To: design team
Subject: kick-off, autonomous pallet stacker forklift

Warehouse operators want a driverless stacker that carries pallets between conveyor stations and low storage. They run the trucks themselves and pay for repairs, so their own mechanics must be able to reach the wearing parts with ordinary tools. We plan 300 trucks a year. It is a middle-priced product.

What it must do:
- Carry 1,400 kg on EN 13698-1 pallets (800 x 1,200 mm), entered from the short side. The opening is 100 mm high and the load centre is 600 mm from the fork heel.
- Pick up from the floor, and set down on surfaces up to 1,300 mm high. Station frames are open underneath to 150 mm above the floor.
- Raise a full load from bottom to top in 20 s.
- Travel laden at 1.3 m/s on the level, and climb short ramps of 4%.
- Work five hours between charges. The charging posts supply 24 V through two contacts, 60 mm apart and 477 mm above the floor, that press against the truck's side.
- Let a person on foot take over and drive it by hand.

Limits:
- At most 1,950 mm long, 1,050 mm wide and 2,250 mm high, also with the forks up.
- Turn within a radius of 1,500 mm.
- At most 1,000 kg empty, because some sites have upper floors.
- Indoors, on dry industrial concrete, among people. ISO 3691-4 applies.

We have a truck builder's usual workshop for cutting, forming, machining, welding, painting and electrical assembly. Our suppliers cover castings, forgings, mouldings, gears, hydraulics, batteries and electronics.

Please come back with a layout, the reasons for it, and an honest list of what it does not do well.

## Design

**What the brief comes down to**

The worst lift is 1,400 × 9.81 = 13.7 kN, 600 mm out from the heel. The worst drive is the laden truck on a 4% ramp. The worst moment for stability is a full load at the top.

**Design decisions**

1. **Legs under the load, no counterweight.** A counterbalanced truck has about 800 mm of body behind the forks. With the load some 750 mm ahead of its front axle and its own weight at most 500 mm behind, it needs 1,400 × 750 / 500 = 2,100 kg. The limit is 1,000 kg. The stations are open underneath, so two legs run under the forks into the pallet.

2. **Ninety millimetres for everything in the pallet.** From the floor up there are 20 mm of gap, a 60 mm leg, 4 mm of air and a 6 mm fork web. The lowered fork top is then at 90, under the 100 mm opening. A solid fork arm would need the leg's room, so each fork is an S355 channel that straddles its leg, with a 25 mm rib down each side, which a 15 mm bar carries on toward the tip. At the heel the ribs are 60 deep: 6,870 N × 600 mm / 30,000 mm³ = 137 MPa. I estimate 190 MPa in the heel's radius.

3. **Two rollers to a leg.** Each leg carries about 7.2 kN, or 8 kN with the load a little off centre. One 80 mm roller is rated at 600 kg, or 5.9 kN. Two on a rocker share the load at 4 kN each and ride over sills.

4. **One steered drive wheel.** Two drive wheels steered by their speed difference would both have to keep their grip on an uneven floor. One wheel and two legs stand on three points.
   - Speed: 2,600 rpm through 21.6:1 on a 230 mm wheel gives 1.45 m/s.
   - Pull: level rolling at 2% takes 2,235 kg × 9.81 × 0.02 = 440 N, and a 4% ramp brings it to 1,320 N. The motor gives 960 N continuously and 3,150 N at its peak, so ramps must be short.
   - Steering: scrubbing the 75 mm tread on the spot takes about 0.8 × 5,600 N × 0.019 m = 85 N m. The servo gives 261 N m at the wheel.
   - The unit hangs from a slewing ring and turns ±90°, so the motor leads simply loop across its axis and need no slip rings.

5. **Sprung castors against sway.** Once sway lifts a leg, a load whose centre is 2.6 m up needs 1,400 × 9.81 × 2.6 = 36 kN m/rad of roll stiffness. A castor stands 265 mm to each side on a 628 N/mm die spring. It meets a hard stop after 3 mm, at 0.7° of heel. The castors stand nearly abreast of the drive wheel, because castors far from it would lift it on a ramp's crest. At 4% the crest pushes them up by at most 44 × 0.04 = 1.8 mm. Four 1 mm shims come out one by one as the drive tyre wears.

6. **A short ram with doubling chains.** A ram lifting the forks directly needs over 1,310 mm of stroke, and stands over 2,600 high when extended. Two leaf chains over sheaves halve the stroke: 755 mm raises the forks by 1,510. A single-stage mast then reaches a fork height of 1,600 and saves a second pair of rails. The ram pushes 2 × (1,400 + about 118 kg of carriage) × 9.81 = 29.8 kN. Its 56 mm bore gives 33 kN at 135 bar. At 7.5 l/min the forks rise at 101 mm/s. The barrel stands still, so its hose does too.

7. **Wide mast rollers.** The fixed mast height leaves the carriage rollers only 233 mm apart. The payload puts 13.7 kN × 667 / 233 = 39 kN on each pair, 20 kN a roller. Hence 44 mm wide, crowned rollers, at an estimated 640 MPa on the track.

8. **One plate as the backbone.** A 15 mm S355 bulkhead takes the mast in front and the drive plate, battery, pump and controllers behind. The mast is bolted on, so it can be painted and replaced separately.

9. **Battery.** A lithium iron phosphate pack holds 24 V × 210 Ah = 5.0 kWh in 65 kg. At an average of 800 W, an estimate, that is 6.3 hours. Two silver-plated copper pads face the charging post.

10. **Seeing and stopping.** Two safety scanners and a contact edge guard the drive end. Sensors watch the fork tips and heels, and a camera between the forks looks for the pallet. Two contactors in series cut the drives, and a normally closed valve holds the load. The forks and body hide the fork side from the scanners, so the truck creeps at 0.3 m/s forks first.

11. **Hand driving.** A short sprung tiller sits on the deck. It drives only between 5° and 25° down. Let go or pressed right down, it applies the brake.

**How 300 a year are made**

- Frame, mast, carriage and head frame: S355 and S235, laser-cut, sawn or bent, then welded. Slots, notches and holes cost no tooling.
- Drive plate: the slewing ring's seat is milled after the skirt is welded on. The plate's back edge is bolted, so no later weld warps the seat.
- Bevel gear case: sand-cast ductile iron with 1.5° of draft and one core. Its hollow shape would waste much metal if milled from solid, and the volume doesn't carry a die.
- Other gear housings: ductile iron bar, turned or milled.
- Shafts, pins and gears: turned, then hobbed, hardened or ground where they run.
- Body cover: 3 mm ABS, vacuum-formed with 3° of draft. One screw hole locates it and three wide ones let it grow with heat.
- Bought: motors, brake, bevel set, slewing ring, bearings, wheels, cylinder, pump, chains, battery, sensors and controls.

**Order of assembly**

1. Weld the skirt to the drive plate and mill the seats. Weld the frame, bolt this box on, weld the skirt's ends and coat.
2. Fit rockers and castors.
3. Lift the drive unit in from below and bolt it, then lower the traction and steering motors in from above.
4. Fit the power electronics, then the mast, height encoder and cylinder.
5. Lower the carriage into the mast; add top stops, crosshead and chains.
6. Fit pump, shelf and battery, then bumper, deck and tiller.
7. Fit the head, lay the cables, test the stop circuit and close the covers.

Cables to the carriage run in an energy chain, and those to the head in two ducts on the mast.

**What the mechanic reaches**

- With the truck jacked up, bumper and front hatch off and the steering at 90°, the drive wheel comes out on five M10 screws. The oil plugs are behind the same hatch.
- The traction motor lifts out with the gearbox in place, but battery and shelf must come out first.
- Castors and their shims are reached from beneath. A rocker comes off with its pin. Roller axles pressed into it would need a press, so they slide through plates and bearings, and an M5 set screw in each plate holds them. Spare rollers come with their bearings pressed in and the spacer tube between them.

**Check against the brief**

- 1,400 kg at 600 mm: lift force met; strength and stability to be tested.
- EN 13698-1 pallet: met, fork top at 90 under the 100 mm opening; 550 over both forks and 190 between them, where the openings span 600 round a 145 mm block.
- Set down at 1,300: met. Forks at 1,600 leave room for the pallet's 100 mm opening. The legs are 80 high, under the 150 mm frames.
- Lift in 20 s: met, 1,510 / 101 = 15 s.
- 1.3 m/s laden: met drive end first, at 1.45; missed forks first, at 0.3. Is it enough for the buyer if it goes forks first only into stations?
- 4% ramp: motor sufficient for short climbs; grip to be tested. At the crest the drive wheel keeps about 5,600 − 2 × 628 × 1.8 = 3,300 N, so it needs friction of 0.40.
- Five hours: 6.3 by estimate, to be tested.
- Charging contacts: met, 60 apart at 477.
- Size: met, 1,737 × 920 × 2,030; the raised carriage stays below that height.
- Turning radius: met, about 1,325 at the bumper's corner.
- Empty mass: met by estimate, 835 kg.
- Dry industrial concrete: missed where it is out of level by more than about 2 mm across the truck; castor springs and travel are still to be worked out.
- Hand driving: not shown. The key switch hands over to the tiller, but its grips stand about 150 mm behind the bumper's face, which so runs at the heels of anyone walking ahead. A longer stem must be worked out and tried.
- Service with ordinary tools: met for drive wheel, oil, castors and load rollers, and for the brake once battery and shelf are out. Not shown for lift chains and mast rollers. The rollers need top stops and crosshead off and the carriage hoisted out; a way to change both on site has to be worked out.
- ISO 3691-4: to be tested.
- Middle price: not costed; parts and hours must be priced for 300 a year before release.

Weak spots, of which the second and fourth must change and the first must pass its test; the rest stay open:
- One castor spring alone gives 628 × 265² = 44 kN m/rad, but only 628 × 233² = 34 when its wheel trails inward. The raised load alone needs 36, so with a leg lifted the truck can heel 0.7° on to the hard stop. There the load's centre is 2,600 × 3 / 233 = 33 mm aside, and leg and castor stand at least 185 mm out, so at rest the stop holds it. With the load swaying, this must be tested.
- The floor must be level to about 2 mm across the truck. Industrial concrete needn't be, and each millimetre that both castors rise takes 2 × 628 N = 1.3 kN off the braked wheel, which carries 4.4 kN when empty. Softer springs and their travel must be worked out together so that this wheel keeps its grip on the roughest site, and braking tested there; more travel allows more heel.
- With the forks over 300 mm the truck is held to 0.3 m/s, so that braking can't tip it. The buyer must say whether that is quick enough at the stations.
- Full braking when empty asks for 3,000 / 4,400 = 0.68 of friction, and on a ramp's crest for 3,000 / 2,100 = 1.4, so there the wheel slides. It needs a gentler brake, or scanner fields long enough for the slide.
- Wear of the mast track under the rollers must be watched in test; if it rolls out, the uprights need a harder steel.

Open points, not yet in the model that follows:
- Castor springs and travel: they hold up its release, as the empty truck's braking and the raised load's heel hang on them.
- The tiller's reach, the brake's grip, and a way to change lift chains and mast rollers on site.

design.py (build123d, millimetres) builds the pieces and their assembly, and ends with product, the parts list, where each made piece names the folder of its shop programs. Its other words: bodies: what moves as one, the first standing still; joins: how the copies of a body hold; joints: a tree, each at 0 in the pose drawn; flexible: thin and springy; stops: copies that meet at the end of a range; couples: gears, screws, belts and cables; followers: pushed along until they touch; rolls: how it runs on the floor; springs: their two ends; cables: drawn only; order: each copy with the way it comes from, and how far; show: about six seconds of the product at work; along: threaded on before the wire is fixed; carries: the load of its use; yearly: how many are made in a year; spec: the ratings, loads, sizes and flows of such a product; drives: what moves each axis; tools: tool points with their payload; unit: two parts of one bought reducer or screw; tolerances: datums, sizes and fits that matter, by piece. Part 1 of 7:

FILE: design.py
"""Autonomous pallet stacker, 1400 kg. x runs from the fork tips to the drive end; x = 0 is the mast's load face."""
import math
from functools import cache

from build123d import *


# Travel
FORK_LOW, FORK_HIGH = 90, 1600  # top of the forks; a pallet's opening is 100 high (EN 13698-1)
LIFT = 600
STROKE = (FORK_HIGH - FORK_LOW) / 2  # the chains double the ram's travel
STEER_RANGE, STEER_STOP = 90, 95

# Mast
MAST_DEPTH, MAST_FLANGE, MAST_WALL = 130, 65, 20
MAST_Y, MAST_FOOT, MAST_TOP = 340, 25, 1860
MAST_X, MAST_INNER = MAST_DEPTH / 2, MAST_Y - MAST_FLANGE
TIE_T, HEAD_TIE_H, MID_TIE_H, LUG_W, LUG_H = 20, 80, 180, 75, 120
HEAD_TIE_Z, HEAD_BOLT_Y = (1580, MAST_TOP - HEAD_TIE_H / 2), 270
MID_TIE_Z, LUG_Z, MAST_BOLT, MAST_BOLT_Y, MAST_BOLT_PITCH = 760, 160, 12, 230, 70
WELD_BEVEL = 7  # 45 degrees on both faces, where middle tie and lugs butt on the uprights' flanges
STOP_T, STOP_DROP, STOP_BOLT_X, STOP_BOLT_DROP = 12, 58, 30, 32
DUCT_DEPTH, DUCT_W, DUCT_WALL, DUCT_Z, DUCT_Y = 25, 30, 1.5, (1030, 1445), 312  # the trunk's 20 mm plug passes through
DUCT_X = MAST_DEPTH + DUCT_DEPTH / 2
LINK_W, LINK_H, LINK_Y, LINK_PLAY, LINK_FIXED_Z, LINK_MOVING_Z = 27, 19, -150, 1, 965, 320  # energy chain to the carriage
LINK_END_L, LINK_BOLT, LINK_PITCH = 44, 26, 14  # its end brackets
TROUGH_W, TROUGH_DEPTH, TROUGH_T, TROUGH_Z = 42, 25, 3, (450, LINK_FIXED_Z + LINK_END_L)
TROUGH_FLOOR = MAST_DEPTH - TIE_T - TROUGH_T

# Chassis
BULKHEAD_T, BODY_Y, FLOOR_GAP = 15, 378, 20
BULKHEAD_FACE = MAST_DEPTH + BULKHEAD_T
LEG_Y, LEG_W, LEG_H, LEG_END = 185, 100, 60, -630
ROCKER_X, ROLLER_PITCH, ROLLER_D, ROLLER_W = -735, 106, 80, 70
CHEEK_T, CHEEK_TOP, CHEEK_NOSE, CHEEK_TAIL = 15, 72, 105, 235
ROCKER_T, ROCKER_H, ROCKER_PLAY, ROCKER_TILT, PIN_D, PIN_PLAY = 10, 40, 1, 5.7, 20, 0.04
BRIDGE_W, BRIDGE_T, BRIDGE_Z = 30, 10, 61.5
GUSSET_T, GUSSET_TOP, GUSSET_TOE = 20, 650, -20
FOOT_T, FOOT_FRONT, BRACKET_Z, BRACKET_T, BRACKET_Y = 25, 14, 930, 20, 75
FOOT_TOP = FLOOR_GAP + FOOT_T
SKIRT_T, SKIRT_R, SKIRT_Z = 12, 20, 40
SKIRT_SIDE, SKIRT_FRONT = (318, 370), (459, 278)  # the two ends of each corner facet
PLATE_Z, PLATE_T, PLATE_BORE, SEAT_DEPTH = 349, 25, 200, 3  # drive plate
PLATE_TOP = PLATE_Z + PLATE_T
PLATE_BOLT_Y = (-235, -60, 60, 235)
OPENING_W, OPENING_TOP, HATCH_W, HATCH_Z, HATCH_T, HATCH_EDGE = 280, 316, 330, (82, 298), 3, 12  # the way to the drive wheel and the oil plugs
SHELF_T, SHELF_R, SHELF_Z, SHELF_FRONT, SHELF_W, SHELF_DROP = 6, 8, 660, 385, 510, 130
SHELF_BOLT_Y, SHELF_BOLT_RISE = (-160, 0, 160), 34
HOSE_HOLE, ENCODER_HOLE, RISER_HOLE, SHELF_LEAD, EDGE_LEAD = (155, 410), (-120, 389), (385, 255), (215, 600), (190, 58)  # cable ways
WIDE_GROMMET, RISER_GROMMET, DECK_GROMMET, SHELF_SLOT = (20, 26), (22, 28), (12, 22), (80, 36)  # bore and seat; length and width

# Bumper and floor scanners
BUMPER_X, BUMPER_Y, BUMPER_R, BUMPER_END, BUMPER_TOP = 542, 460, 130, 272, 80
BUMPER_T, RIM_T, EDGE_W, EDGE_H = 8, 4, 22, 32
TAB_Y, TAB_ALONG, TAB_W, TAB_H, TAB_BOLT_Z = 220, 38, 50, 36, 100
SCANNER_ALONG, SCANNER_OUT, SCANNER_W, SCANNER_PITCH = 118, 55, 60, 44
GUARD_T, GUARD_W, GUARD_OUT, GUARD_Z, GUARD_BOLT = 4, 100, 92, (128, 184), (40, 146)
FACET_ANGLE = math.degrees(math.atan2(SKIRT_FRONT[0] - SKIRT_SIDE[0], SKIRT_SIDE[1] - SKIRT_FRONT[1]))

# Sprung castors
CASTOR_X, CASTOR_Y, CASTOR_H, CASTOR_D, CASTOR_TRAIL = 290, 265, 130, 100, 32  # nearly abreast of the drive wheel, so that they don't lift it on a ramp's crest
CASTOR_PLATE, CASTOR_HOLES, CASTOR_FOOT_T, CASTOR_W = (100, 85), (80, 60), 10, 50
CASTOR_DROOP, CASTOR_BUMP = 1, 3  # down, a circlip lands on the top bush; up, the plunger meets the drive plate, at a heel of 0.7 degrees
CASTOR_SHIM_T, CASTOR_SHIMS = 1, 4  # one comes out for each millimetre that the drive tyre wears
PLUNGER_D, PLUNGER_SPIGOT, GUIDE_Z = 50, 30, 232
SLEEVE_D, SLEEVE_BORE, SLEEVE_Z, SLEEVE_FLANGE, SLEEVE_FLANGE_T, SLEEVE_PCD, SLEEVE_FLAT = 78, 55, 175, 110, 15, 92, 37.5
SLEEVE_BUSH_L, SLEEVE_WELL, SLEEVE_WELL_Z = 30, 68, 320
TOP_BUSH = (PLUNGER_D, SLEEVE_BORE, 65, 2.5, SLEEVE_BUSH_L)  # bore, outside, flange, its thickness, length
CASTOR_SPRING, CASTOR_PRELOAD = (20, 40, 51), 1.5  # rod, hole and free length, ISO 10243; at 628 N/mm it presses with 940 N, and the empty truck keeps 4400 N on its braked wheel
SPRING_FITTED = CASTOR_SPRING[2] - CASTOR_PRELOAD
SPRING_SEAT_Z = PLATE_Z - SPRING_FITTED

# Drive unit, whose own y runs along the wheel's axle
STEER_X, WHEEL_D, WHEEL_W, WHEEL_PCD, WHEEL_PILOT = 302, 230, 75, 80, 45
AXLE_Z, AXLE_D, SEAL_D, SEAL_SEAT, AXLE_FLANGE = WHEEL_D / 2, 30, 40, 55, 98
WHEEL_FACE, NOSE_Y, CASE_Y = -22, -6, (42, 108)
BEVEL_M, BEVEL_TEETH, BEVEL_FACE = 3, (9, 48), 24
SPUR_M, SPUR_TEETH, SPUR_W, SPUR_PLAY, SPUR_Z = 1.5, (19, 77), 20, 0.1, 266
STEER_M, STEER_TEETH, STEER_W, STEER_PLAY = 2.5, (23, 115), 20, 0.15
SPUR_CENTRES, STEER_CENTRES = SPUR_M * sum(SPUR_TEETH) / 2, STEER_M * sum(STEER_TEETH) / 2
TAPER_30206, TAPER_32005 = (30, 62, 17.25, 16, 14), (25, 47, 15, 15, 11.5)  # ISO 355: bore, outside, width, cone, cup
AXLE_CUP_Y, CROWN_Y = (8, 122.25), (45, 105)
SHIM_T = 1  # behind the axle's cups and the pinion's lower one; picked from 0.1 steps at assembly, to set the preload and the mesh
PINION_D, PINION_CUP_Z, PINION_END = 25, (207, 247), 296.5  # the cups stand back to back
SPUR_HUB_D, HUB_ROOM, HUB_ROOM_H, CUP_SPACER_BORE, CUP_SPACER_SPIGOT = 42, 46, 16, 37, 5
CASE_R, CHAMBER_R, CHAMBER_Y, NOSE_D, NECK_W, NECK_TOP, CASE_DRAFT = 87, 76.5, 53, 80, 116, 240, 1.5
LID_D, LID_T, LID_PILOT, LID_PILOT_L, LID_PLAY, LID_PCD, LID_END, LID_ROOF, PLUG_R = 186, 10, 156, 8, 0.05, 172, 140, 6, 64
NECK_BOLTS = [(x, SPUR_CENTRES + y) for x in (-42, 42) for y in (-17, 17)]
SPUR_CASE_H, SPUR_FLOOR_T, SPUR_POCKET_R, PINION_POCKET_R, HUB_WAY = 52, 20, 61.5, 26, 42
SPUR_CASE_OUTLINE = [(84, -56, 12), (84, 82, 30), (67, 122, 15), (25, 140, 30)]
GEAR_BOLTS = [(s * x, y) for s in (-1, 1) for x, y in ((72, -42), (72, 42), (58, 108))]
GEAR_DOWELS, DOWEL_SLIP = [(-72, 0), (72, -14)], 8.03  # unlike places: the gear goes on one way only
GEAR_Z, GEAR_LAND, GEAR_LAND_D, GEAR_BOLT_SEAT = NECK_TOP + SPUR_CASE_H, 25, 198, 11
RING_BORE, RING_D, RING_SPLIT, RING_H, RING_STEP, RING_PCD = 150, 250, 200, 32, 3, (172, 228)
RING_Z = GEAR_Z + GEAR_LAND
MOTOR_Z, MOTOR_D, MOTOR_L, MOTOR_PILOT, MOTOR_PILOT_L, MOTOR_SHAFT = RING_Z + RING_STEP, 130, 210, 80, 10, 14
MOTOR_FLANGE, MOTOR_FLANGE_T, MOTOR_SEAT = 194, 10, RING_Z + RING_H - 1  # the flange lies on the inner ring and passes the drive plate's bore
BRAKE_D, BRAKE_H, BRAKE_PCD, ENCODER_H = 128, 48, 112, 24
STEER_NOSE, STEER_FLANGE, STEER_PCD, STEER_SHAFT = 70, 90, 100, 20
STOP_PIN_R, STOP_PIN_D, STOP_PIN_AT = 133, 12, 35  # at this angle the pin's hole lies outside the spur case
STOP_PIN_ANGLE = STEER_STOP + 2 * math.degrees(math.asin(STOP_PIN_D / 2 / STOP_PIN_R))

# Lift
RAM_X, BARREL_D, BORE_D, ROD_D, SPIGOT_D = 66, 70, 56, 45, 30
PISTON_Z, PISTON_H, BARREL_TOP = 100, 60, 1015
CROSSHEAD_Z, CROSSHEAD, SHEAVE_RISE, SOCKET_DEPTH = 1040, (70, 50, 150), 80, 35
SHEAVE_TREAD, SHEAVE_D, SHEAVE_W, SHEAVE_RIM, SHEAVE_LIP, SHEAVE_PIN_D = 76, 92, 31, 4.5, 3, 30
SHEAVE_BEARING, SHEAVE_STEP, SHEAVE_SLACK = (30, 62, 23.8), 5, 0.2  # the pin's shoulders stand off the crosshead; each groove is measured from its own shoulder
SHEAVE_PIN_BORE, SHEAVE_PIN_TIGHT, SHEAVE_PIN_COLLAR = 36, 0.04, 40  # the bearing seats pass the bore freely, and the collar stops the pin
CHAIN_H = 12  # leaf chain LH0844, ISO 4347
CHAIN_R = (SHEAVE_TREAD + CHAIN_H) / 2
CHAIN_Y = CROSSHEAD[1] / 2 + SHEAVE_STEP - SHEAVE_LIP + SHEAVE_W / 2
KEEPER_D, KEEPER_L, KEEPER_GAP = 12, 120, 2  # a pin over both chains keeps them on their sheaves when they go slack
KEEPER_RISE = SHEAVE_RISE + CHAIN_R + CHAIN_H / 2 + KEEPER_GAP + KEEPER_D / 2
ANCHOR_D, ANCHOR_STUD, ANCHOR_RISE, ANCHOR_EYE = 28, 85, 25, 28
ANCHOR_CREST = 6.3  # about the pin: ISO 4347 allows 6.35, and the next link's leaves come to 6.66
ANCHOR_HEAD = ANCHOR_EYE + ANCHOR_CREST
ANCHOR_PIN, ANCHOR_PIN_DROP = (4, 24), 77  # a spring pin behind the load nut
ANCHOR_SLOT, ANCHOR_SLOT_Y, ANCHOR_SLOT_FLOOR, CHAIN_PIN_D, CHAIN_PIN_HOLE = 4.5, 4.25, 21, 5.08, 5.2  # clevis for the 4 x 4 lacing of LH0844, ISO 4347
SADDLE_T, SADDLE_BOLT_Y, SADDLE_GAP = 2, 52, 1  # the gap lets the screws draw the saddle tight

# Carriage and forks, drawn lowered
FORK_L, FORK_W, FORK_H, FORK_T, FORK_R = 1150, 180, 60, 6, 10  # for an EN 13698-1 pallet
HEEL_X, BACK_T, BACK_TOP, RIB_T = -45, 15, 455, 25
HEEL_R, HEEL_RAMP, FORK_WINDOW = 30, (-190, -160), (170, 84)
BACK_X = HEEL_X + BACK_T
TIP_L, TIP_H, TIP_W, TIP_TONGUE, TIP_BOLT, FORK_TAPER = 60, 36, 110, 45, (24, 52), 190
TIP_X, TIP_SINK = HEEL_X - FORK_L + TIP_L, 13.6
RIB_END, RIB_OUTER_X, RIB_INNER_X, RIB_HOLE = -480, 100, 35, (-3, 390)
BAR_T, BAR_END = 15, -930  # thinner than the ribs, to pass the leg's cheeks
FORK_OUTER, FORK_INNER = LEG_Y + FORK_W / 2, LEG_Y - FORK_W / 2
MAST_ROLLER, MAST_TYRE_W = (40, 89.6, 34), 44  # bore, outside, width of the inner ring; of the outer one, which presses the track with 640 MPa
ROLLER_Z = (72, MAST_TOP - MAST_ROLLER[1] / 2 - 2 * STROKE)
STUB_D, STUB_COLLAR, STUB_COLLAR_L, STUB_L, PAD_D, PAD_SEAT, PAD_PLAY = 45, 52, 10, 48.5, 28, 10, 0.5
CHAIN_LUG_Z, CHAIN_LUG_T, CHAIN_LUG_X, WIRE_AT = 170, 20, 42, (34, -78)
HEEL_SENSOR, SENSOR_D = (220, 106), 12  # level with the cross board of an EN 13698-1 pallet, standing or carried
PALLET_CAMERA_Z, JUNCTION_AT = 66, (80, 288)  # the box's plugs stand between the chain and the rib, and pass sheave, saddle and bracket
JUNCTION, JUNCTION_PITCH, JUNCTION_SOCKETS, JUNCTION_SOCKET_PITCH = (150, 30, 22), 136, 5, 25
PLUG_D, PLUG_L, SOCKET_L, CAMERA_SOCKET = 15, 45, 5, 20  # straight M12 plugs, IEC 61076-2-101; a camera's socket is in its side, so far from the lenses
COIL_AT, COIL_SIZE = (-48, 368), (92, 120)  # the pallet camera's spare cable, on the carriage's back

# Body covers
COVER_T, COVER_Z, COVER_KNEE, COVER_RIM, COVER_TOP = 3, 300, 360, 282, 979
COVER_X, COVER_SIDE, COVER_CREASE_Y, COVER_LEAN, COVER_SLOPE = SKIRT_FRONT[0] + COVER_T, (324, 375), 285, 5.7, 22
COVER_CORNER, COVER_EDGE, COVER_DRAFT = 25, 14, 3
SCOOP_X, SCOOP_Z, SCOOP_R, SCOOP_LEAN, SCOOP_BLEND, SCOOP_EDGE = 305, 954, 260, 30, 12, 6  # the hollow in the cover's top, under the tiller: the foot of its wall
COVER_BOLT_Y, COVER_BOLT_Z = 220, 318
LIP_BOLT, LIP_L, LIP_Y = 26, 42, (200, 300)
COVER_SLEEVE, COVER_WASHER = (6.4, 10, 20, 1.5, 6.5), (10, 20, 3)  # the screws clamp the sleeves, and the cover slides under soft washers, stuck to their flanges and squeezed to 2
COVER_HOLE, COVER_FIXED_HOLE = 13, 10.3  # one hole locates the cover; the others are wide, as ABS grows more than steel
DECK_Z, DECK_T, DECK_R, DECK_DROP, DECK_FLANGE_X = 975, 6, 10, 40, (147, 278)
DECK_BOLT_Y, KEY_AT, ISOLATOR_AT, TILLER_LEAD, TRUNK_X = (-260, -90, 90, 260), (205, 250), (225, 145), (165, 62), 158
LIP_X = COVER_RIM + (COVER_TOP - COVER_T / math.cos(math.radians(COVER_SLOPE)) - DECK_Z) / math.tan(math.radians(COVER_SLOPE))
PANEL_T, PANEL_FRONT, PANEL_TOP = 2, 316, 960
PANEL_BOLTS = [(MAST_DEPTH + BULKHEAD_T / 2, z) for z in (330, 630, 930)] + [(260, PLATE_Z + PLATE_T / 2), (262, 946)]
GAUGE_AT, GAUGE, GAUGE_HOLE = (205, 898), (100, 80), (88, 68)
CHARGE_AT, CHARGE_BLOCK, CHARGE_PITCH, CHARGE_PAD, CHARGE_BOLT = (236, 477), (104, 64, 8), 60, 22, 24
CHARGE_LAND, CHARGE_LAND_H = 30, 8  # reaches through the panel, and keeps the live parts off it
CHARGE_SHANK, CHARGE_SHANK_R, CHARGE_PLAY, CHARGE_STUD = 14, 3.5, 0.2, 18  # the square shank can't turn, and stands proud of the block, so that the nut clamps metal only
CHARGE_WASHER, CHARGE_SPRING, LUG_PALM, LUG_BARREL, LUG_OFFSET = (8.4, 20, 2), (8.4, 18, 2), (16, 3), (10, 20), 16
CHARGE_SHANK_L = CHARGE_BLOCK[2] + CHARGE_LAND_H + CHARGE_PLAY

# Tiller
TILLER_X, TILLER_ANGLE, TILLER_SWING, TILLER_DIP = 215, 32, 45, 30
POST_D, POST_Z, POST_H, POST_FLOOR, POST_SHANK, POST_SHANK_L, POST_STOP_R, POST_STOP_D = 98, 977, 67, 32, 25, 49.5, 30, 6
POST_FOOT, POST_CROWN, POST_FLAT = (70, 3), (78, 16), 25  # diameter and height: the foot passes the hub's screws, and the head swings over the crown
HINGE_X, HINGE_Z, HINGE_D, STEM_T, STEM_H, STEM_IN = 34, 47, 10, 25, 30, 60
HINGE_BUSH, HINGE_PLAY = (HINGE_D, 12, 18, 1, 10), 0.4
GRIP_AT, GRIP_BOLTS = (13, 8), (18, 44)  # from the hinge to the base of the head; screws along the head
TAIL_L, TAIL_TOP, TILLER_SWITCH_AT, SWITCH_D, SWITCH_GAP = 66, 5, (-57, 10), 8, 0.8  # from the hinge: the tail covers both switches from 5 to 25 degrees down, and is clear of them at either stop
NOSE_R, NOSE_DROP, TOE_L, POST_WALL = 6, 27, 14, 19  # the stem's leg: its nose pushes the plunger, and its toe lands on the wall round it
CUP_D, CUP_L, CUP_HEAD, CUP_PLAY, CUP_END = 20, 40, 3, 0.15, -24  # the plunger, and the end of its bore
NOSE_X = (POST_WALL - HINGE_X + NOSE_R + NOSE_DROP * math.sin(math.radians(TILLER_DIP))) / math.cos(math.radians(TILLER_DIP))
CUP_FACE, CUP_Z = HINGE_X + NOSE_X - NOSE_R, HINGE_Z - NOSE_DROP
TILLER_SPRING = dict(wire=2, outer=16, active_coils=14, free_length=77, fitted_length=round(CUP_FACE - CUP_HEAD - CUP_END, 1))  # 10 to 18 N at the grips
HUB_D, HUB_PILOT, HUB_FLANGE, HUB_FLANGE_T, HUB_PCD, HUB_L, HUB_WELL, HUB_SENSOR_PCD = 56, 40, 98, 10, 84, 47, 16, 47
TILLER_BUSH = (25, 28, 35, 1.5, 15)  # bore, outside, flange, its thickness, length
TILLER_SHIM, TILLER_WAVE, WAVE_FITTED = (25.1, 35, 1), (26, 35, 0.7, 2.5), 1.9  # bore, outside, thickness, free height; 300 N, for 1.4 N m of friction
MAGNET_SCREW, MAGNET_HEAD = (8, 10), 4

# Head
HEAD_BACK, HEAD_FRONT, HEAD_Y, HEAD_Z, HEAD_TOP, HEAD_R = MAST_DEPTH + TIE_T, 290, 340, 1535, 1925, 97
HEAD_T, HEAD_CHEEK_T, FASCIA_T, FASCIA_INSET, FASCIA_TOP, FASCIA_BACK = 3, 5, 2, 2, 1872, 172
FASCIA_X = HEAD_FRONT - FASCIA_INSET
FASCIA_BOLT_Y, FASCIA_BOLT_Z, FASCIA_BOLT_X = (-250, -110, 110, 250), 1860, 182
CAP_T, CAP_FRONT, CAP_Z, CAP_BOLT_X, CAP_BOLT_Y = 2, 295, 1848, (172, 264), (-300, 300)
CAP_TOP = HEAD_TOP + CAP_T
HOOD_X, HOOD_Y, HOOD_H, HOOD_T, HOOD_HEEL = (170, 294), 178, 52, 2, 40
LIDAR_X, LIDAR_D, LIDAR_TOP, LIDAR_PITCH = 218, 42, 2030, 40
SCREEN_Z, SCREEN, SCREEN_HOLE, SCREEN_BOLTS = 1732, (250, 178), (226, 154), (238, 166)
LAMP_AT, LAMP, LAMP_PITCH, STOP_BUTTON_AT, SOCKET_X = (212, 1773), (30, 226, 12), 204, (218, 1620), 171
CAMERA, CAMERA_WINDOW, CAMERA_PITCH, CAMERA_Z = (90, 28, 30), (72, 20), 106, 1895
AERIAL_Y, AERIAL_Z, SOCKET_HOLE, CLINCH_HOLE = 220, 1890, 20.5, 6.4
COMPUTER_AT, COMPUTER, RAIL_AT, RAIL_PITCH, HORN_AT = (-170, 1720), (170, 120, 55), (205, 1720), 180, (0, 1610)
RAIL_UNITS = {"Ethernet switch": (152, 46), "Safety PLC": (218, 68), "Safety output module": (264, 24)}  # y and width
BOARD_AT, BOARD, BOARD_HOLES, STANDOFF_L = (0, 1740), (100, 80, 1.6), (90, 70), 10
BOARD_PLUGS = {"supply": (-28, -33), "horn": (0, -33), "sensors": (24, -33), "left lamp": (-25, 33), "right lamp": (25, 33)}

# Battery, power pack and power electronics
BATTERY, BATTERY_X, BATTERY_Y, BATTERY_BOLTS = (195, 490, 245), 160, -50, (371, 170)
PACK_AT, PACK_BLOCK, PACK_PITCH, PACK_BRACKET_T = (235, 290, 564), (110, 110, 60), 82, 6
PACK_BOLTS = [(PACK_AT[1] + y, PACK_AT[2] + z) for y in (-68, 68) for z in (88, 125)]
TANK, TANK_X, TANK_R = (204, 140, 158), 16, 35  # filled to 3.2 l, of which the ram takes 1.9
BODY_BOXES, BODY_BOX_PITCH = [(-348, 600), (345, 825)], 160
HEAT_Y, HEAT_Z, HEAT_T, HEAT_NOTCH = (-290, 198), (404, 642), 8, (130, 432)
HEAT_BOLTS = [(HEAT_Y[0] + 12, HEAT_Z[0] + 12), (HEAT_NOTCH[0] - 12, HEAT_Z[0] + 12), (HEAT_Y[0] + 12, HEAT_Z[1] - 12), (HEAT_Y[1] - 12, HEAT_Z[1] - 12)]
MODULES = {  # place on the heat plate (y, z); width, height, depth
    "Traction controller": ((-195, 522), (140, 180, 48)), "Steering controller": ((-78, 480), (72, 130, 38)),
    "Main contactor": ((99, 490), (62, 100, 64)), "Second contactor": ((165, 490), (62, 100, 64)), "Pump controller": ((12, 480), (90, 130, 45)),
    "Fuse holder": ((120, 596), (126, 48, 28)), "DC converter": ((-35, 597), (160, 70, 32))}

LEAD_IN, GRIND = 0.6, 0.3  # GRIND: stock left on a diameter
TIGHT, CUP_TIGHT, PIN_TIGHT = 0.015, 0.04, 0.03  # shafts in bearings are k5 to m5, or g6 where they slide, rings that turn N7, taper cups P7; pressed pins have undersize reamed holes
PITCH = {3: 0.5, 4: 0.7, 5: 0.8, 6: 1, 8: 1.25, 10: 1.5, 12: 1.75, 16: 2}  # ISO 261
CLEAR = {3: 3.4, 4: 4.5, 5: 5.5, 6: 6.6, 8: 9, 10: 11, 12: 13.5, 16: 17.5}  # ISO 273
UP, DOWN = (Align.CENTER, Align.CENTER, Align.MIN), (Align.CENTER, Align.CENTER, Align.MAX)
X, Y, Z = Vector(1, 0, 0), Vector(0, 1, 0), Vector(0, 0, 1)
SIDES = (-1, 1)
SIDE_VIEW = Plane.XZ  # sketch in x and z; extrusions take dir=Y


def at(x, y, z, way=Z, across=None):
    """A place on a face; its z points out of the face."""
    return Location(Plane((x, y, z), z_dir=way, x_dir=across or (Y if abs(Vector(way).X) > 0.99 else X)))


def circle_of(pcd, count, start=0):
    return [(pcd / 2 * math.cos(a), pcd / 2 * math.sin(a)) for a in (math.radians(start + 360 * k / count) for k in range(count))]


def corners(width, height):
    return [(a * width / 2, b * height / 2) for a in SIDES for b in SIDES]


def both_sides(half, axis=1):
    """Completes half an outline by its mirror image: about x (axis 1) or about y (axis 0)."""
    return [*half, *(tuple(-v if k == axis else v for k, v in enumerate(p)) for p in reversed(half))]


def outline(plane, points):
    """A face through the corners (u, v) or (u, v, radius)."""
    edges, ends = [], []
    for before, here, after in zip([points[-1], *points], points, [*points[1:], points[0]]):
        p = Vector(*here[:2])
        back, ahead = (Vector(*before[:2]) - p).normalized(), (Vector(*after[:2]) - p).normalized()
        radius, half = here[2] if len(here) > 2 else 0, math.radians(back.get_angle(ahead)) / 2
        ends.append((p + back * radius / math.tan(half), p + (back + ahead).normalized() * radius * (1 / math.sin(half) - 1), p + ahead * radius / math.tan(half)) if radius else (p, None, p))
    for (start, middle, end), (following, _, _) in zip(ends, [*ends[1:], ends[0]]):
        if middle is not None:
            edges.append(Edge.make_three_point_arc(start, middle, end))
        if (following - end).length > 1e-6:
            edges.append(Edge.make_line(end, following))
    face = Face(Wire(edges))
    return plane.location * (face if face.normal_at().Z > 0 else -face)


def folded(plane, path, thickness, radius):
    """The section of a bent sheet: one face follows the path, the metal lies to its left."""
    points = [Vector(*p) for p in path]
    ways = [(b - a).normalized() for a, b in zip(points, points[1:])]
    near, far = [], []
    for p, a, b in zip(points, [ways[0], *ways], [*ways, ways[-1]]):
        turn = a.cross(b).Z
        q = p + Z.cross(a + b) * thickness / (1 + a.dot(b))
        radii = (0, 0) if abs(turn) < 1e-9 else (radius + thickness, radius) if turn > 0 else (radius, radius + thickness)
        near.append((p.X, p.Y, radii[0]))
        far.append((q.X, q.Y, radii[1]))
    return outline(plane, near + far[::-1])


def turned(*profile):
    """Half the section of a round piece, from (diameter, z) or (diameter, z, chamfer)."""
    points = [Vector(p[0] / 2, p[1]) for p in profile]
    cut = []
    for before, p, after, given in zip([points[-1], *points], points, [*points[1:], points[0]], profile):
        cut += [p + (q - p).normalized() * given[2] for q in (before, after)] if len(given) > 2 else [p]
    return outline(Plane.XZ, [(p.X, p.Y) for p in cut])


def hole(diameter, depth):
    Cylinder(diameter / 2, depth, align=DOWN, mode=Mode.SUBTRACT)


def fit_bore(diameter, depth):
    """A bore that fits, with its lead-in."""
    hole(diameter, depth)
    Cone(diameter / 2, diameter / 2 + LEAD_IN, LEAD_IN, align=DOWN, mode=Mode.SUBTRACT)


def blind_thread(size, depth):
    hole(size, depth)
    hole(round(size - PITCH[size] + 0.01, 1), depth + 3 * PITCH[size])


def ring(bore, outside, width, edge=0):
    with BuildPart() as part:
        revolve(turned((bore, 0), *((outside, z, edge) if edge else (outside, z) for z in (0, width)), (bore, width)), Axis.Z)
    return part.part


def gear_outline(module, teeth, backlash, shift=0, addendum=1):
    """Involute teeth, 20 degrees, with the first tooth on +x."""
    pitch, alpha, step = module * teeth / 2, math.radians(20), 2 * math.pi / teeth
    base, tip, root = pitch * math.cos(alpha), pitch + module * (addendum + shift), pitch - module * (1.25 - shift)
    involute = lambda r: math.sqrt(max(r * r / base**2 - 1, 0)) - math.acos(min(base / r, 1))
    half = lambda r: (module * (math.pi / 2 + 2 * shift * math.tan(alpha)) - backlash) / 2 / pitch + involute(pitch) - involute(r)
    polar = lambda r, a: Vector(r * math.cos(a), r * math.sin(a))
    corner = (0.25 if teeth < 100 else 0.15) * module
    start = root + corner
    foot = min(half(start) + corner / root, 0.97 * step / 2)
    radii = [start + (tip - start) * f for f in (0, 0.15, 0.35, 0.55, 0.78, 1)]
    edges = []
    for a in (k * step for k in range(teeth)):
        edges += [Edge.make_line(polar(root, a - foot), polar(start, a - half(start))), Edge.make_spline([polar(r, a - half(r)) for r in radii]),
                  Edge.make_three_point_arc(polar(tip, a - half(tip)), polar(tip, a), polar(tip, a + half(tip))), Edge.make_spline([polar(r, a + half(r)) for r in radii[::-1]]),
                  Edge.make_line(polar(start, a + half(start)), polar(root, a + foot)), Edge.make_line(polar(root, a + foot), polar(root, a + step - foot))]
    return Face(Wire(edges))


def keyway(bore, width, z0, z1):
    """A hub's keyway on +x, DIN 6885."""
    with Locations((0, 0, z0)):
        Box(bore / 2 + KEYWAYS[width], width, z1 - z0, align=(Align.MIN, Align.CENTER, Align.MIN), mode=Mode.SUBTRACT)


def key_seat(shaft, width, depth, length, z):
    """A shaft's key seat on +x, DIN 6885."""
    with BuildSketch(Plane((shaft / 2 - depth, 0, z), x_dir=Z, z_dir=X)) as seat:
        SlotOverall(length, width)
    extrude(seat.sketch, amount=depth + 1, mode=Mode.SUBTRACT)


# ---------------------------------------------------------------- chassis

MAST_BOLTS = [(s * MAST_BOLT_Y, z + d * MAST_BOLT_PITCH / 2) for s in SIDES for z in (LUG_Z, MID_TIE_Z) for d in SIDES]
BODY_BOX_BOLTS = [(y, z + s * BODY_BOX_PITCH / 2) for y, z in BODY_BOXES for s in SIDES]
PLATE_BOLTS = [(y, PLATE_Z + PLATE_T / 2) for y in PLATE_BOLT_Y]
HATCH_BOLTS = [(s * (HATCH_W / 2 - HATCH_EDGE), z) for s in SIDES for z in (HATCH_Z[0] + 2 * HATCH_EDGE, HATCH_Z[1] - 2 * HATCH_EDGE)]
FACETS = [Pos(SKIRT_SIDE[0], s * SKIRT_SIDE[1]) * Rot(0, 0, s * FACET_ANGLE) * Pos(0, -s * SCANNER_ALONG) for s in SIDES]  # x points out of the skirt
TABS = [Pos(SKIRT_FRONT[0], s * TAB_Y) for s in SIDES] + [f * Pos(0, s * (SCANNER_ALONG - TAB_ALONG)) for s, f in zip(SIDES, FACETS)]


def make_bulkhead():
    top = DECK_Z - DECK_T
    with BuildPart() as part:
        with BuildSketch(Plane.YZ):
            add(outline(Plane.XY, both_sides([(BODY_Y, FLOOR_GAP, 10), (BODY_Y, top, 6)], 0)))
            with Locations(MAST_BOLTS):
                Circle(MAST_BOLT / 2, mode=Mode.SUBTRACT)
            with Locations(PLATE_BOLTS):
                Circle(CLEAR[12] / 2, mode=Mode.SUBTRACT)
            with Locations(HOSE_HOLE):
                Circle(WIDE_GROMMET[1] / 2, mode=Mode.SUBTRACT)
            with Locations(ENCODER_HOLE):
                Circle(11, mode=Mode.SUBTRACT)
        extrude(amount=BULKHEAD_T)
        with Locations([at(BULKHEAD_T, y, z, X) for y, z in HEAT_BOLTS + PACK_BOLTS]):
            hole(8, BULKHEAD_T)
        with Locations([at(BULKHEAD_T, BATTERY_Y + y, SHELF_Z + SHELF_BOLT_RISE, X) for y in SHELF_BOLT_Y]):
            hole(10, BULKHEAD_T)
        with Locations([at(BULKHEAD_T, y, z, X) for y, z in BODY_BOX_BOLTS]):
            hole(5, BULKHEAD_T)
        with Locations([at(BULKHEAD_T / 2, y, top) for y in DECK_BOLT_Y] + [at(BULKHEAD_T / 2, s * BODY_Y, z, s * Y) for s in SIDES for _, z in PANEL_BOLTS[:3]]):
            blind_thread(6, 13)
    return part.part


def make_leg():
    with BuildPart() as part:
        with BuildSketch(Plane.YZ):
            Rectangle(LEG_W, LEG_H)
        extrude(amount=MAST_DEPTH - LEG_END)
    return part.part


def make_leg_cheek():
    low, top = FLOOR_GAP - 2 - ROLLER_D / 2, CHEEK_TOP - ROLLER_D / 2
    with BuildPart() as part:
        extrude(outline(SIDE_VIEW, [(-CHEEK_NOSE, low, 10), (CHEEK_NOSE, low), (CHEEK_TAIL, low + 10, 6), (CHEEK_TAIL, top, 6), (-ROLLER_PITCH / 2, top, 40), (-CHEEK_NOSE, 10, 10)]), amount=CHEEK_T / 2, both=True)
        with Locations(at(0, CHEEK_T / 2, 0, Y)):
            hole(PIN_D, CHEEK_T)
        with Locations((0, 0, top)):
            hole(8, top)
    return part.part


def make_leg_bridge():
    """Ties the cheeks together and stops the rocker."""
    with BuildPart() as part:
        Box(BRIDGE_W, LEG_W, BRIDGE_T, align=UP)
    return part.part


def make_leg_gusset():
    foot = FLOOR_GAP + LEG_H
    with BuildPart() as part:
        extrude(outline(SIDE_VIEW, [(GUSSET_TOE, foot), (MAST_DEPTH, foot), (MAST_DEPTH, GUSSET_TOP), (MAST_DEPTH - 30, GUSSET_TOP, 15), (GUSSET_TOE, foot + 60, 30)]), amount=GUSSET_T / 2, both=True)
    return part.part


HEIGHT_ENCODER_BOLTS = [(WIRE_AT[0] + x, WIRE_AT[1] + y) for x, y in ((14, -31), (76, -31))]


def make_foot_plate():
    with BuildPart() as part:
        with BuildSketch():
            add(outline(Plane.XY, both_sides([(FOOT_FRONT, LEG_Y - LEG_W / 2), (MAST_DEPTH, LEG_Y - LEG_W / 2)])))
            with Locations((RAM_X, 0)):
                Circle(SPIGOT_D / 2 + 0.25, mode=Mode.SUBTRACT)
        extrude(amount=FOOT_T)
        with Locations([(x, y, FOOT_T) for x, y in HEIGHT_ENCODER_BOLTS]):
            blind_thread(5, 11)
    return part.part


def make_cylinder_bracket():
    """Cradles the barrel and takes the fixed ends of the chains; its origin is on the ram's axis."""
    with BuildPart() as part:
        with BuildSketch():
            add(outline(Plane.XY, both_sides([(SADDLE_GAP, BRACKET_Y, 6), (MAST_DEPTH - RAM_X, BRACKET_Y)])))
            Circle(BARREL_D / 2, mode=Mode.SUBTRACT)
            with Locations([(CHAIN_R, s * CHAIN_Y) for s in SIDES]):
                Circle(CLEAR[16] / 2, mode=Mode.SUBTRACT)
        extrude(amount=BRACKET_T)
        with Locations([at(SADDLE_GAP, s * SADDLE_BOLT_Y, BRACKET_T / 2, -X) for s in SIDES]):
            blind_thread(6, 13)
    return part.part


SCANNER_LEAD_Z = BUMPER_TOP + 20
SKIRT_LEADS = [f * at(0, 0, SCANNER_LEAD_Z, X) for f in FACETS] + [at(SKIRT_FRONT[0], *EDGE_LEAD, X)]


def make_skirt():
    path = both_sides([(BULKHEAD_FACE, -SKIRT_SIDE[1]), (SKIRT_SIDE[0], -SKIRT_SIDE[1]), (SKIRT_FRONT[0], -SKIRT_FRONT[1])])
    with BuildPart() as part:
        extrude(folded(Plane.XY.offset(SKIRT_Z), path, SKIRT_T, SKIRT_R), amount=PLATE_Z - SKIRT_Z)
        extrude(outline(Plane.YZ.offset(SKIRT_FRONT[0]), both_sides([(OPENING_W / 2, SKIRT_Z), (OPENING_W / 2, OPENING_TOP, 25)], 0)), amount=-SKIRT_T, mode=Mode.SUBTRACT)
        with Locations([tab * at(0, 0, TAB_BOLT_Z, X) for tab in TABS]):
            hole(8, SKIRT_T)
        with Locations([at(SKIRT_FRONT[0], y, z, X) for y, z in [(s * COVER_BOLT_Y, COVER_BOLT_Z) for s in SIDES] + HATCH_BOLTS] + [f * at(0, s * GUARD_BOLT[0] / 2, GUARD_BOLT[1], X) for f in FACETS for s in SIDES]):
            hole(6, SKIRT_T)
        with Locations(SKIRT_LEADS):
            hole(20, SKIRT_T)
    return part.part


def make_service_hatch():
    with BuildPart() as part:
        with BuildSketch(Plane.YZ):
            with Locations((0, sum(HATCH_Z) / 2)):
                RectangleRounded(HATCH_W, HATCH_Z[1] - HATCH_Z[0], 8)
            with Locations(HATCH_BOLTS):
                Circle(7.5 / 2, mode=Mode.SUBTRACT)
        extrude(amount=HATCH_T)
    return part.part


STEER_MOTOR_AT = (0, -STEER_CENTRES)
STEER_PIN, *STEER_STOPS = (circle_of(2 * STOP_PIN_R, 1, STOP_PIN_AT + s * STOP_PIN_ANGLE)[0] for s in (0, *SIDES))


def make_drive_plate():
    """Its origin is on the steering axis. The ring's seat and the steering motor's bore are cut in one set-up once the skirt is welded on; the back edge is bolted, so that no later weld warps them."""
    edge = both_sides([(BULKHEAD_FACE, BODY_Y), (COVER_RIM - 6, BODY_Y, 4), (COVER_RIM - 6, SKIRT_SIDE[1] - 5, 4), (SKIRT_SIDE[0] - 2, SKIRT_SIDE[1] - 5, 20), (SKIRT_FRONT[0] - 6, SKIRT_FRONT[1] - 2, 20)])
    with BuildPart() as part:
        with BuildSketch():
            add(Pos(-STEER_X, 0) * outline(Plane.XY, edge))
            Circle(PLATE_BORE / 2, mode=Mode.SUBTRACT)
            with Locations([(RISER_HOLE[0] - STEER_X, s * RISER_HOLE[1]) for s in SIDES]):
                Circle(RISER_GROMMET[1] / 2, mode=Mode.SUBTRACT)
        extrude(amount=PLATE_T)
        with Locations(at(0, 0, 0, -Z)):
            fit_bore(RING_D, SEAT_DEPTH)
        with Locations((0, 0, PLATE_T)):
            with Locations(circle_of(RING_PCD[1], 8, 22.5)):
                hole(CLEAR[10], PLATE_T)
            with Locations([(CASTOR_X - STEER_X, s * CASTOR_Y) for s in SIDES]):
                hole(CLEAR[8], PLATE_T)  # vents the castor's spring room
                with Locations(circle_of(SLEEVE_PCD, 4, 45)):
                    hole(CLEAR[10], PLATE_T)
            with Locations(STEER_MOTOR_AT):
                hole(STEER_NOSE, PLATE_T)
                with Locations(circle_of(STEER_PCD, 4, 45)):
                    hole(8, PLATE_T)
            with Locations(STEER_STOPS):
                hole(STOP_PIN_D - PIN_TIGHT, PLATE_T)
            with Locations(STEER_PIN):
                hole(12, PLATE_T)  # for the home switch
        with Locations([at(BULKHEAD_FACE - STEER_X, y, PLATE_T / 2, -X) for y in PLATE_BOLT_Y]):
            blind_thread(12, 23)
        with Locations([at(PANEL_BOLTS[3][0] - STEER_X, s * BODY_Y, PLATE_T / 2, s * Y) for s in SIDES]):
            blind_thread(6, 13)
    return part.part


def make_battery_shelf():
    depth, half = SHELF_FRONT - BULKHEAD_FACE, SHELF_W / 2
    with BuildPart() as part:
        extrude(folded(Plane.YZ, [(half, -SHELF_DROP), (half, 0), (-half, 0), (-half, -SHELF_DROP)], SHELF_T, SHELF_R), amount=depth)
        extrude(outline(SIDE_VIEW, [(40, -SHELF_DROP), (depth, -SHELF_DROP), (depth, -45)]), amount=SHELF_W, both=True, mode=Mode.SUBTRACT)
        Box(2 * (SHELF_T + SHELF_R + 6), SHELF_W - 56, SHELF_T, align=DOWN, mode=Mode.SUBTRACT)
        extrude(folded(SIDE_VIEW, [(0, SHELF_BOLT_RISE + 16), (0, -SHELF_T), (depth / 2, -SHELF_T)], SHELF_T, SHELF_R), amount=half - 36, both=True)
        with BuildSketch(SIDE_VIEW):
            with Locations((SHELF_LEAD[0] - BULKHEAD_FACE, SHELF_LEAD[1] - SHELF_Z)):
                SlotOverall(*SHELF_SLOT)
        extrude(amount=SHELF_W, dir=-Y, mode=Mode.SUBTRACT)
        with Locations([at(SHELF_T, y, SHELF_BOLT_RISE, X) for y in SHELF_BOLT_Y]):
            hole(CLEAR[10], SHELF_T)
        with Locations([(BATTERY_BOLTS[0] - BULKHEAD_FACE, s * BATTERY_BOLTS[1]) for s in SIDES]):
            hole(6, SHELF_T)
    return part.part


# ---------------------------------------------------------------- load rollers and castors

ROCKER_HALF = LEG_W / 2 - ROCKER_PLAY
ROLLER_BEARING = (20, 47, 14)  # 6204
ROLLER_SCREW, ROLLER_SCREW_SEAT = (5, 10), 1  # thread and length; the seat's depth in the axle


def make_rocker_plate():
    with BuildPart() as part:
        with BuildSketch():
            SlotCenterToCenter(ROLLER_PITCH, ROCKER_H)
            Circle(23 / 2, mode=Mode.SUBTRACT)  # seat of the wrapped bush, ISO 3547
            with Locations([(s * ROLLER_PITCH / 2, 0) for s in SIDES]):
                Circle(PIN_D / 2, mode=Mode.SUBTRACT)
        extrude(amount=ROCKER_T)
        with Locations([at(s * (ROLLER_PITCH + ROCKER_H) / 2, 0, ROCKER_T / 2, s * X) for s in SIDES]):
            hole(ROLLER_SCREW[0], ROCKER_H / 2)
    return part.part


def make_roller_axle():
    """Slides out without a press: the bearings' inner rings stand still under the load, so they need no tight fit. The set screws' marks stay below its surface, in two seats."""
    d = PIN_D - TIGHT
    with BuildPart() as part:
        revolve(turned((0, -ROCKER_HALF), (d, -ROCKER_HALF, 1), (d, ROCKER_HALF, 1), (0, ROCKER_HALF)), Axis.Z)
        with Locations([at(PIN_D / 2, 0, s * (ROCKER_HALF - ROCKER_T / 2), X) for s in SIDES]):
            hole(CLEAR[ROLLER_SCREW[0]], ROLLER_SCREW_SEAT)
    return part.part


def make_rocker_pin():
    half = LEG_W / 2 + CHEEK_T
    with BuildPart() as part:
        revolve(turned((0, -half), (PIN_D - PIN_PLAY, -half, 1), (PIN_D - PIN_PLAY, half, 1), (0, half)), Axis.Z)
    return part.part


def make_castor_sleeve():
    length = PLATE_Z - SLEEVE_Z
    with BuildPart() as part:
        revolve(turned((SLEEVE_BORE, 0, 1), (SLEEVE_D, 0, 1), (SLEEVE_D, length - SLEEVE_FLANGE_T), (SLEEVE_FLANGE, length - SLEEVE_FLANGE_T, 1), (SLEEVE_FLANGE, length, 1),
                       (SLEEVE_WELL, length, 1), (SLEEVE_WELL, SLEEVE_WELL_Z - SLEEVE_Z), (SLEEVE_BORE, SLEEVE_WELL_Z - SLEEVE_Z, 1)), Axis.Z)
        with Locations([(x, y, length) for x, y in circle_of(SLEEVE_PCD, 4, 45)]):
            hole(10, SLEEVE_FLANGE_T)
        with Locations(at(SLEEVE_D / 2, 0, GUIDE_Z - SLEEVE_Z, X)):
            hole(20, SLEEVE_D / 2 - SLEEVE_FLAT)
            hole(10, SLEEVE_D / 2)
    return part.part


CASTOR_FOOT_Z = CASTOR_H + CASTOR_SHIMS * CASTOR_SHIM_T
PLUNGER_Z = CASTOR_FOOT_Z + CASTOR_FOOT_T
PLUNGER_L, PLUNGER_CLIP = PLATE_Z - CASTOR_BUMP - PLUNGER_Z, SLEEVE_WELL_Z + TOP_BUSH[3] + CASTOR_DROOP - PLUNGER_Z


def make_castor_plunger():
    d, pocket, floor, groove = PLUNGER_D - 0.08, CASTOR_SPRING[1] + 0.5, SPRING_SEAT_Z - PLUNGER_Z, (PLUNGER_CLIP - 0.1, PLUNGER_CLIP + 2.05)  # DIN 471
    with BuildPart() as part:
        revolve(turned((0, -6), (PLUNGER_SPIGOT, -6, 1), (PLUNGER_SPIGOT, 0), (d, 0), (d, groove[0]), (47, groove[0]), (47, groove[1]), (d, groove[1]), (d, PLUNGER_L, 1.5), (pocket, PLUNGER_L, 1), (pocket, floor), (0, floor)), Axis.Z)
        with BuildSketch(Plane((SLEEVE_FLAT - 17, 0, GUIDE_Z - PLUNGER_Z - (CASTOR_BUMP - CASTOR_DROOP) / 2), x_dir=Z, z_dir=X)):
            SlotOverall(CASTOR_DROOP + CASTOR_BUMP + 14, 10.4)  # the guide screw only keeps it from turning, and meets neither end
        extrude(amount=10, mode=Mode.SUBTRACT)
    return part.part


def make_castor_foot():
    with BuildPart() as part:
        with BuildSketch():
            RectangleRounded(*CASTOR_PLATE, 8)
            Circle(PLUNGER_SPIGOT / 2 + 0.2, mode=Mode.SUBTRACT)
            with Locations(corners(*CASTOR_HOLES)):
                Circle(8 / 2, mode=Mode.SUBTRACT)
        extrude(amount=CASTOR_FOOT_T)
    return part.part


def make_castor_shim():
    with BuildPart() as part:
        with BuildSketch():
            RectangleRounded(*CASTOR_PLATE, 8)
            with Locations(corners(*CASTOR_HOLES)):
                Circle(CLEAR[8] / 2, mode=Mode.SUBTRACT)
        extrude(amount=CASTOR_SHIM_T)
    return part.part


# ---------------------------------------------------------------- drive unit

CROWN_KEY, PINION_KEY, MOTOR_KEY, STEER_KEY = (8, 7, 56), (8, 7, 32), (5, 5, 18), (6, 6, 22)  # DIN 6885 A: width, height, length
AXLE_SHOULDER = AXLE_CUP_Y[0] + TAPER_30206[2] - TAPER_30206[3]
AXLE_END, AXLE_TAP = CROWN_Y[1] + TAPER_30206[3] - 0.5, 24
KEYWAYS = {5: 2.3, 6: 2.8, 8: 3.3}  # depth in the hub, by the key's width
SPUR_HUB_Z = PINION_CUP_Z[1] + TAPER_32005[2]
PINION_KEY_Z = PINION_END - 1.5 - PINION_KEY[2] / 2
LID_BOLTS = circle_of(LID_PCD, 8, 22.5)
NECK_BORE_L = NECK_TOP - AXLE_Z - CHAMBER_R + 9
RING_HOLES = circle_of(RING_PCD[0], 8)  # the inner ring's: four take the motor's long screws, three its own, and one the breather
MOTOR_BOLTS, RING_BOLTS, BREATHER_AT = RING_HOLES[1::2], [RING_HOLES[k] for k in (0, 4, 6)], RING_HOLES[2]


def draft(z):
    """The case narrows from its lid's face, where the mould parts."""
    return (z - CASE_Y[1]) * math.tan(math.radians(CASE_DRAFT))


def case_casting(stock=0):
    """The bevel case before its core goes in, about the wheel's axle (z); its neck points to +y."""
    near, far = CASE_Y[0], CASE_Y[1] + stock
    top = NECK_TOP - AXLE_Z + 2 * stock
    neck = [outline(Plane.XY.offset(z), both_sides([(NECK_W / 2 + draft(z), 0), (NECK_W / 2 + draft(z), top + draft(z) * bool(stock))], 0)) for z in (near, far)]
    nose = lambda z: (NOSE_D / 2 + draft(z) - draft(NOSE_Y), z)
    with BuildPart() as part:
        revolve(outline(Plane.XZ, [(0, NOSE_Y - stock), nose(NOSE_Y - stock), (*nose(near), 4), (CASE_R + draft(near), near), (CASE_R + draft(far), far), (0, far)]), Axis.Z)
        loft(neck, ruled=True)
        with Locations([(x, y, near) for x, y in LID_BOLTS]):
            Cone(9 + draft(near), 9 + draft(far), far - near, align=UP)
    return part.part

def case_chamber(top=CASE_Y[1]):
    return outline(Plane.XZ, [(0, CHAMBER_Y), (CHAMBER_R + draft(CHAMBER_Y), CHAMBER_Y, 5), (CHAMBER_R + draft(top), top), (0, top)])


def make_bevel_case():
    top, cup, floor = NECK_TOP - AXLE_Z, TAPER_30206[1] - CUP_TIGHT, AXLE_CUP_Y[0] - SHIM_T
    with BuildPart() as part:
        add(case_casting())
        revolve(case_chamber(), Axis.Z, mode=Mode.SUBTRACT)
        revolve(turned((0, NOSE_Y), (SEAL_SEAT + 2, NOSE_Y), (SEAL_SEAT, NOSE_Y + 1), (SEAL_SEAT, floor), (cup, floor), (cup, CHAMBER_Y - 1), (cup + 2, CHAMBER_Y), (0, CHAMBER_Y)), Axis.Z, mode=Mode.SUBTRACT)
        revolve(turned((0, CASE_Y[1] - LID_PILOT_L - 1), (LID_PILOT, CASE_Y[1] - LID_PILOT_L - 1), (LID_PILOT, CASE_Y[1] - 1), (LID_PILOT + 2, CASE_Y[1]), (0, CASE_Y[1])), Axis.Z, mode=Mode.SUBTRACT)
        with Locations([(x, y, CASE_Y[1]) for x, y in LID_BOLTS]):
            blind_thread(6, 13)
        with Locations(at(0, top, SPUR_CENTRES, Y)):
            fit_bore(TAPER_32005[1] - CUP_TIGHT, NECK_BORE_L)
        with Locations([at(x, top, y, Y) for x, y in NECK_BOLTS]):
            blind_thread(10, 19)
    return part.part


LID_O_RING, MOTOR_O_RING = (151, 2.5), (75, 2.5)
DRAIN_AT, FILLER_AT = (0, -PLUG_R), (SPUR_CASE_OUTLINE[0][0], 62, 34)  # both cases share their oil, which stands to the filler's lip, 3 up the spur wheel's teeth


def make_case_lid():
    """z = 0 is the joint face."""
    pilot, cup, seat, end, groove = LID_PILOT - LID_PLAY, TAPER_30206[1] - CUP_TIGHT, AXLE_CUP_Y[1] + SHIM_T - CASE_Y[1], LID_END - CASE_Y[1], LID_PILOT - 4
    with BuildPart() as part:
        revolve(turned((0, end - LID_ROOF), (52, end - LID_ROOF), (52, seat), (cup, seat), (cup, -LID_PILOT_L, 1), (pilot, -LID_PILOT_L, 0.5), (pilot, -5.5), (groove, -5.5), (groove, -2.5), (pilot, -2.5), (pilot, 0),
                       (LID_D, 0, 0.5), (LID_D, LID_T, 1), (NOSE_D, LID_T), (NOSE_D, end, 3), (0, end)), Axis.Z)
        with Locations([(x, y, LID_T) for x, y in LID_BOLTS]):
            hole(CLEAR[6], LID_T)
        with Locations((*DRAIN_AT, LID_T)):
            hole(10, LID_T + LID_PILOT_L)
    return part.part


def make_drive_axle():
    with BuildPart() as part:
        revolve(turned((0, WHEEL_FACE - 8), (WHEEL_PILOT - 0.05, WHEEL_FACE - 8, 1), (WHEEL_PILOT - 0.05, WHEEL_FACE), (AXLE_FLANGE, WHEEL_FACE, 1), (AXLE_FLANGE, NOSE_Y - 2, 1), (SEAL_D, NOSE_Y - 2),
                       (SEAL_D, AXLE_SHOULDER, 1.5), (AXLE_D + TIGHT, AXLE_SHOULDER), (AXLE_D + TIGHT, AXLE_END, 1), (0, AXLE_END)), Axis.Z)
        with Locations([at(x, y, WHEEL_FACE, -Z) for x, y in circle_of(WHEEL_PCD, 5)]):
            hole(10, NOSE_Y - 2 - WHEEL_FACE)
        with Locations((0, 0, AXLE_END)):
            blind_thread(10, AXLE_TAP)
        key_seat(AXLE_D, CROWN_KEY[0], 4, CROWN_KEY[2], sum(CROWN_Y) / 2)
    return part.part


def make_axle_spacer():
    return ring(AXLE_D + 0.2, 40, CROWN_Y[0] - AXLE_CUP_Y[0] - TAPER_30206[2], 0.5)


def make_pinion_spacer():
    """Between the cones; it is faced to length at assembly, which sets their preload."""
    return ring(PINION_D + 0.2, 31, PINION_CUP_Z[1] - PINION_CUP_Z[0], 0.5)


def make_cup_spacer():
    """Takes the pinion's thrust from the lower cup up to the spur case, and centres that on the neck."""
    length, body, spigot = NECK_TOP - PINION_CUP_Z[0] - SHIM_T, TAPER_32005[1] - CUP_TIGHT - 0.03, HUB_WAY - 0.03
    with BuildPart() as part:
        revolve(turned((CUP_SPACER_BORE, 0), (body, 0, 0.5), (body, length), (spigot, length), (spigot, length + CUP_SPACER_SPIGOT, 0.5), (CUP_SPACER_BORE, length + CUP_SPACER_SPIGOT)), Axis.Z)
    return part.part


def make_spur_case():
    with BuildPart() as part:
        extrude(outline(Plane.XY, both_sides(SPUR_CASE_OUTLINE, 0)), amount=SPUR_CASE_H)
        with BuildSketch(Plane.XY.offset(SPUR_FLOOR_T)):
            Circle(PINION_POCKET_R)
            with Locations((0, SPUR_CENTRES)):
                Circle(SPUR_POCKET_R)
        extrude(amount=SPUR_CASE_H, mode=Mode.SUBTRACT)
        with Locations((0, SPUR_CENTRES, SPUR_FLOOR_T)):
            fit_bore(TAPER_32005[1] - CUP_TIGHT, NECK_TOP + SPUR_FLOOR_T - PINION_CUP_Z[1])
            hole(HUB_WAY, SPUR_FLOOR_T)
        with Locations([(x, y, SPUR_FLOOR_T) for x, y in NECK_BOLTS]):
            hole(17, 10)
            hole(CLEAR[10], SPUR_FLOOR_T)
        with Locations([(x, y, SPUR_CASE_H) for x, y in GEAR_BOLTS]):
            blind_thread(8, 17)
        with Locations([(x, y, SPUR_CASE_H) for x, y in GEAR_DOWELS]):
            hole(8, 12)
        with Locations(at(*FILLER_AT, X)):
            hole(10, FILLER_AT[0] / 2)
    return part.part
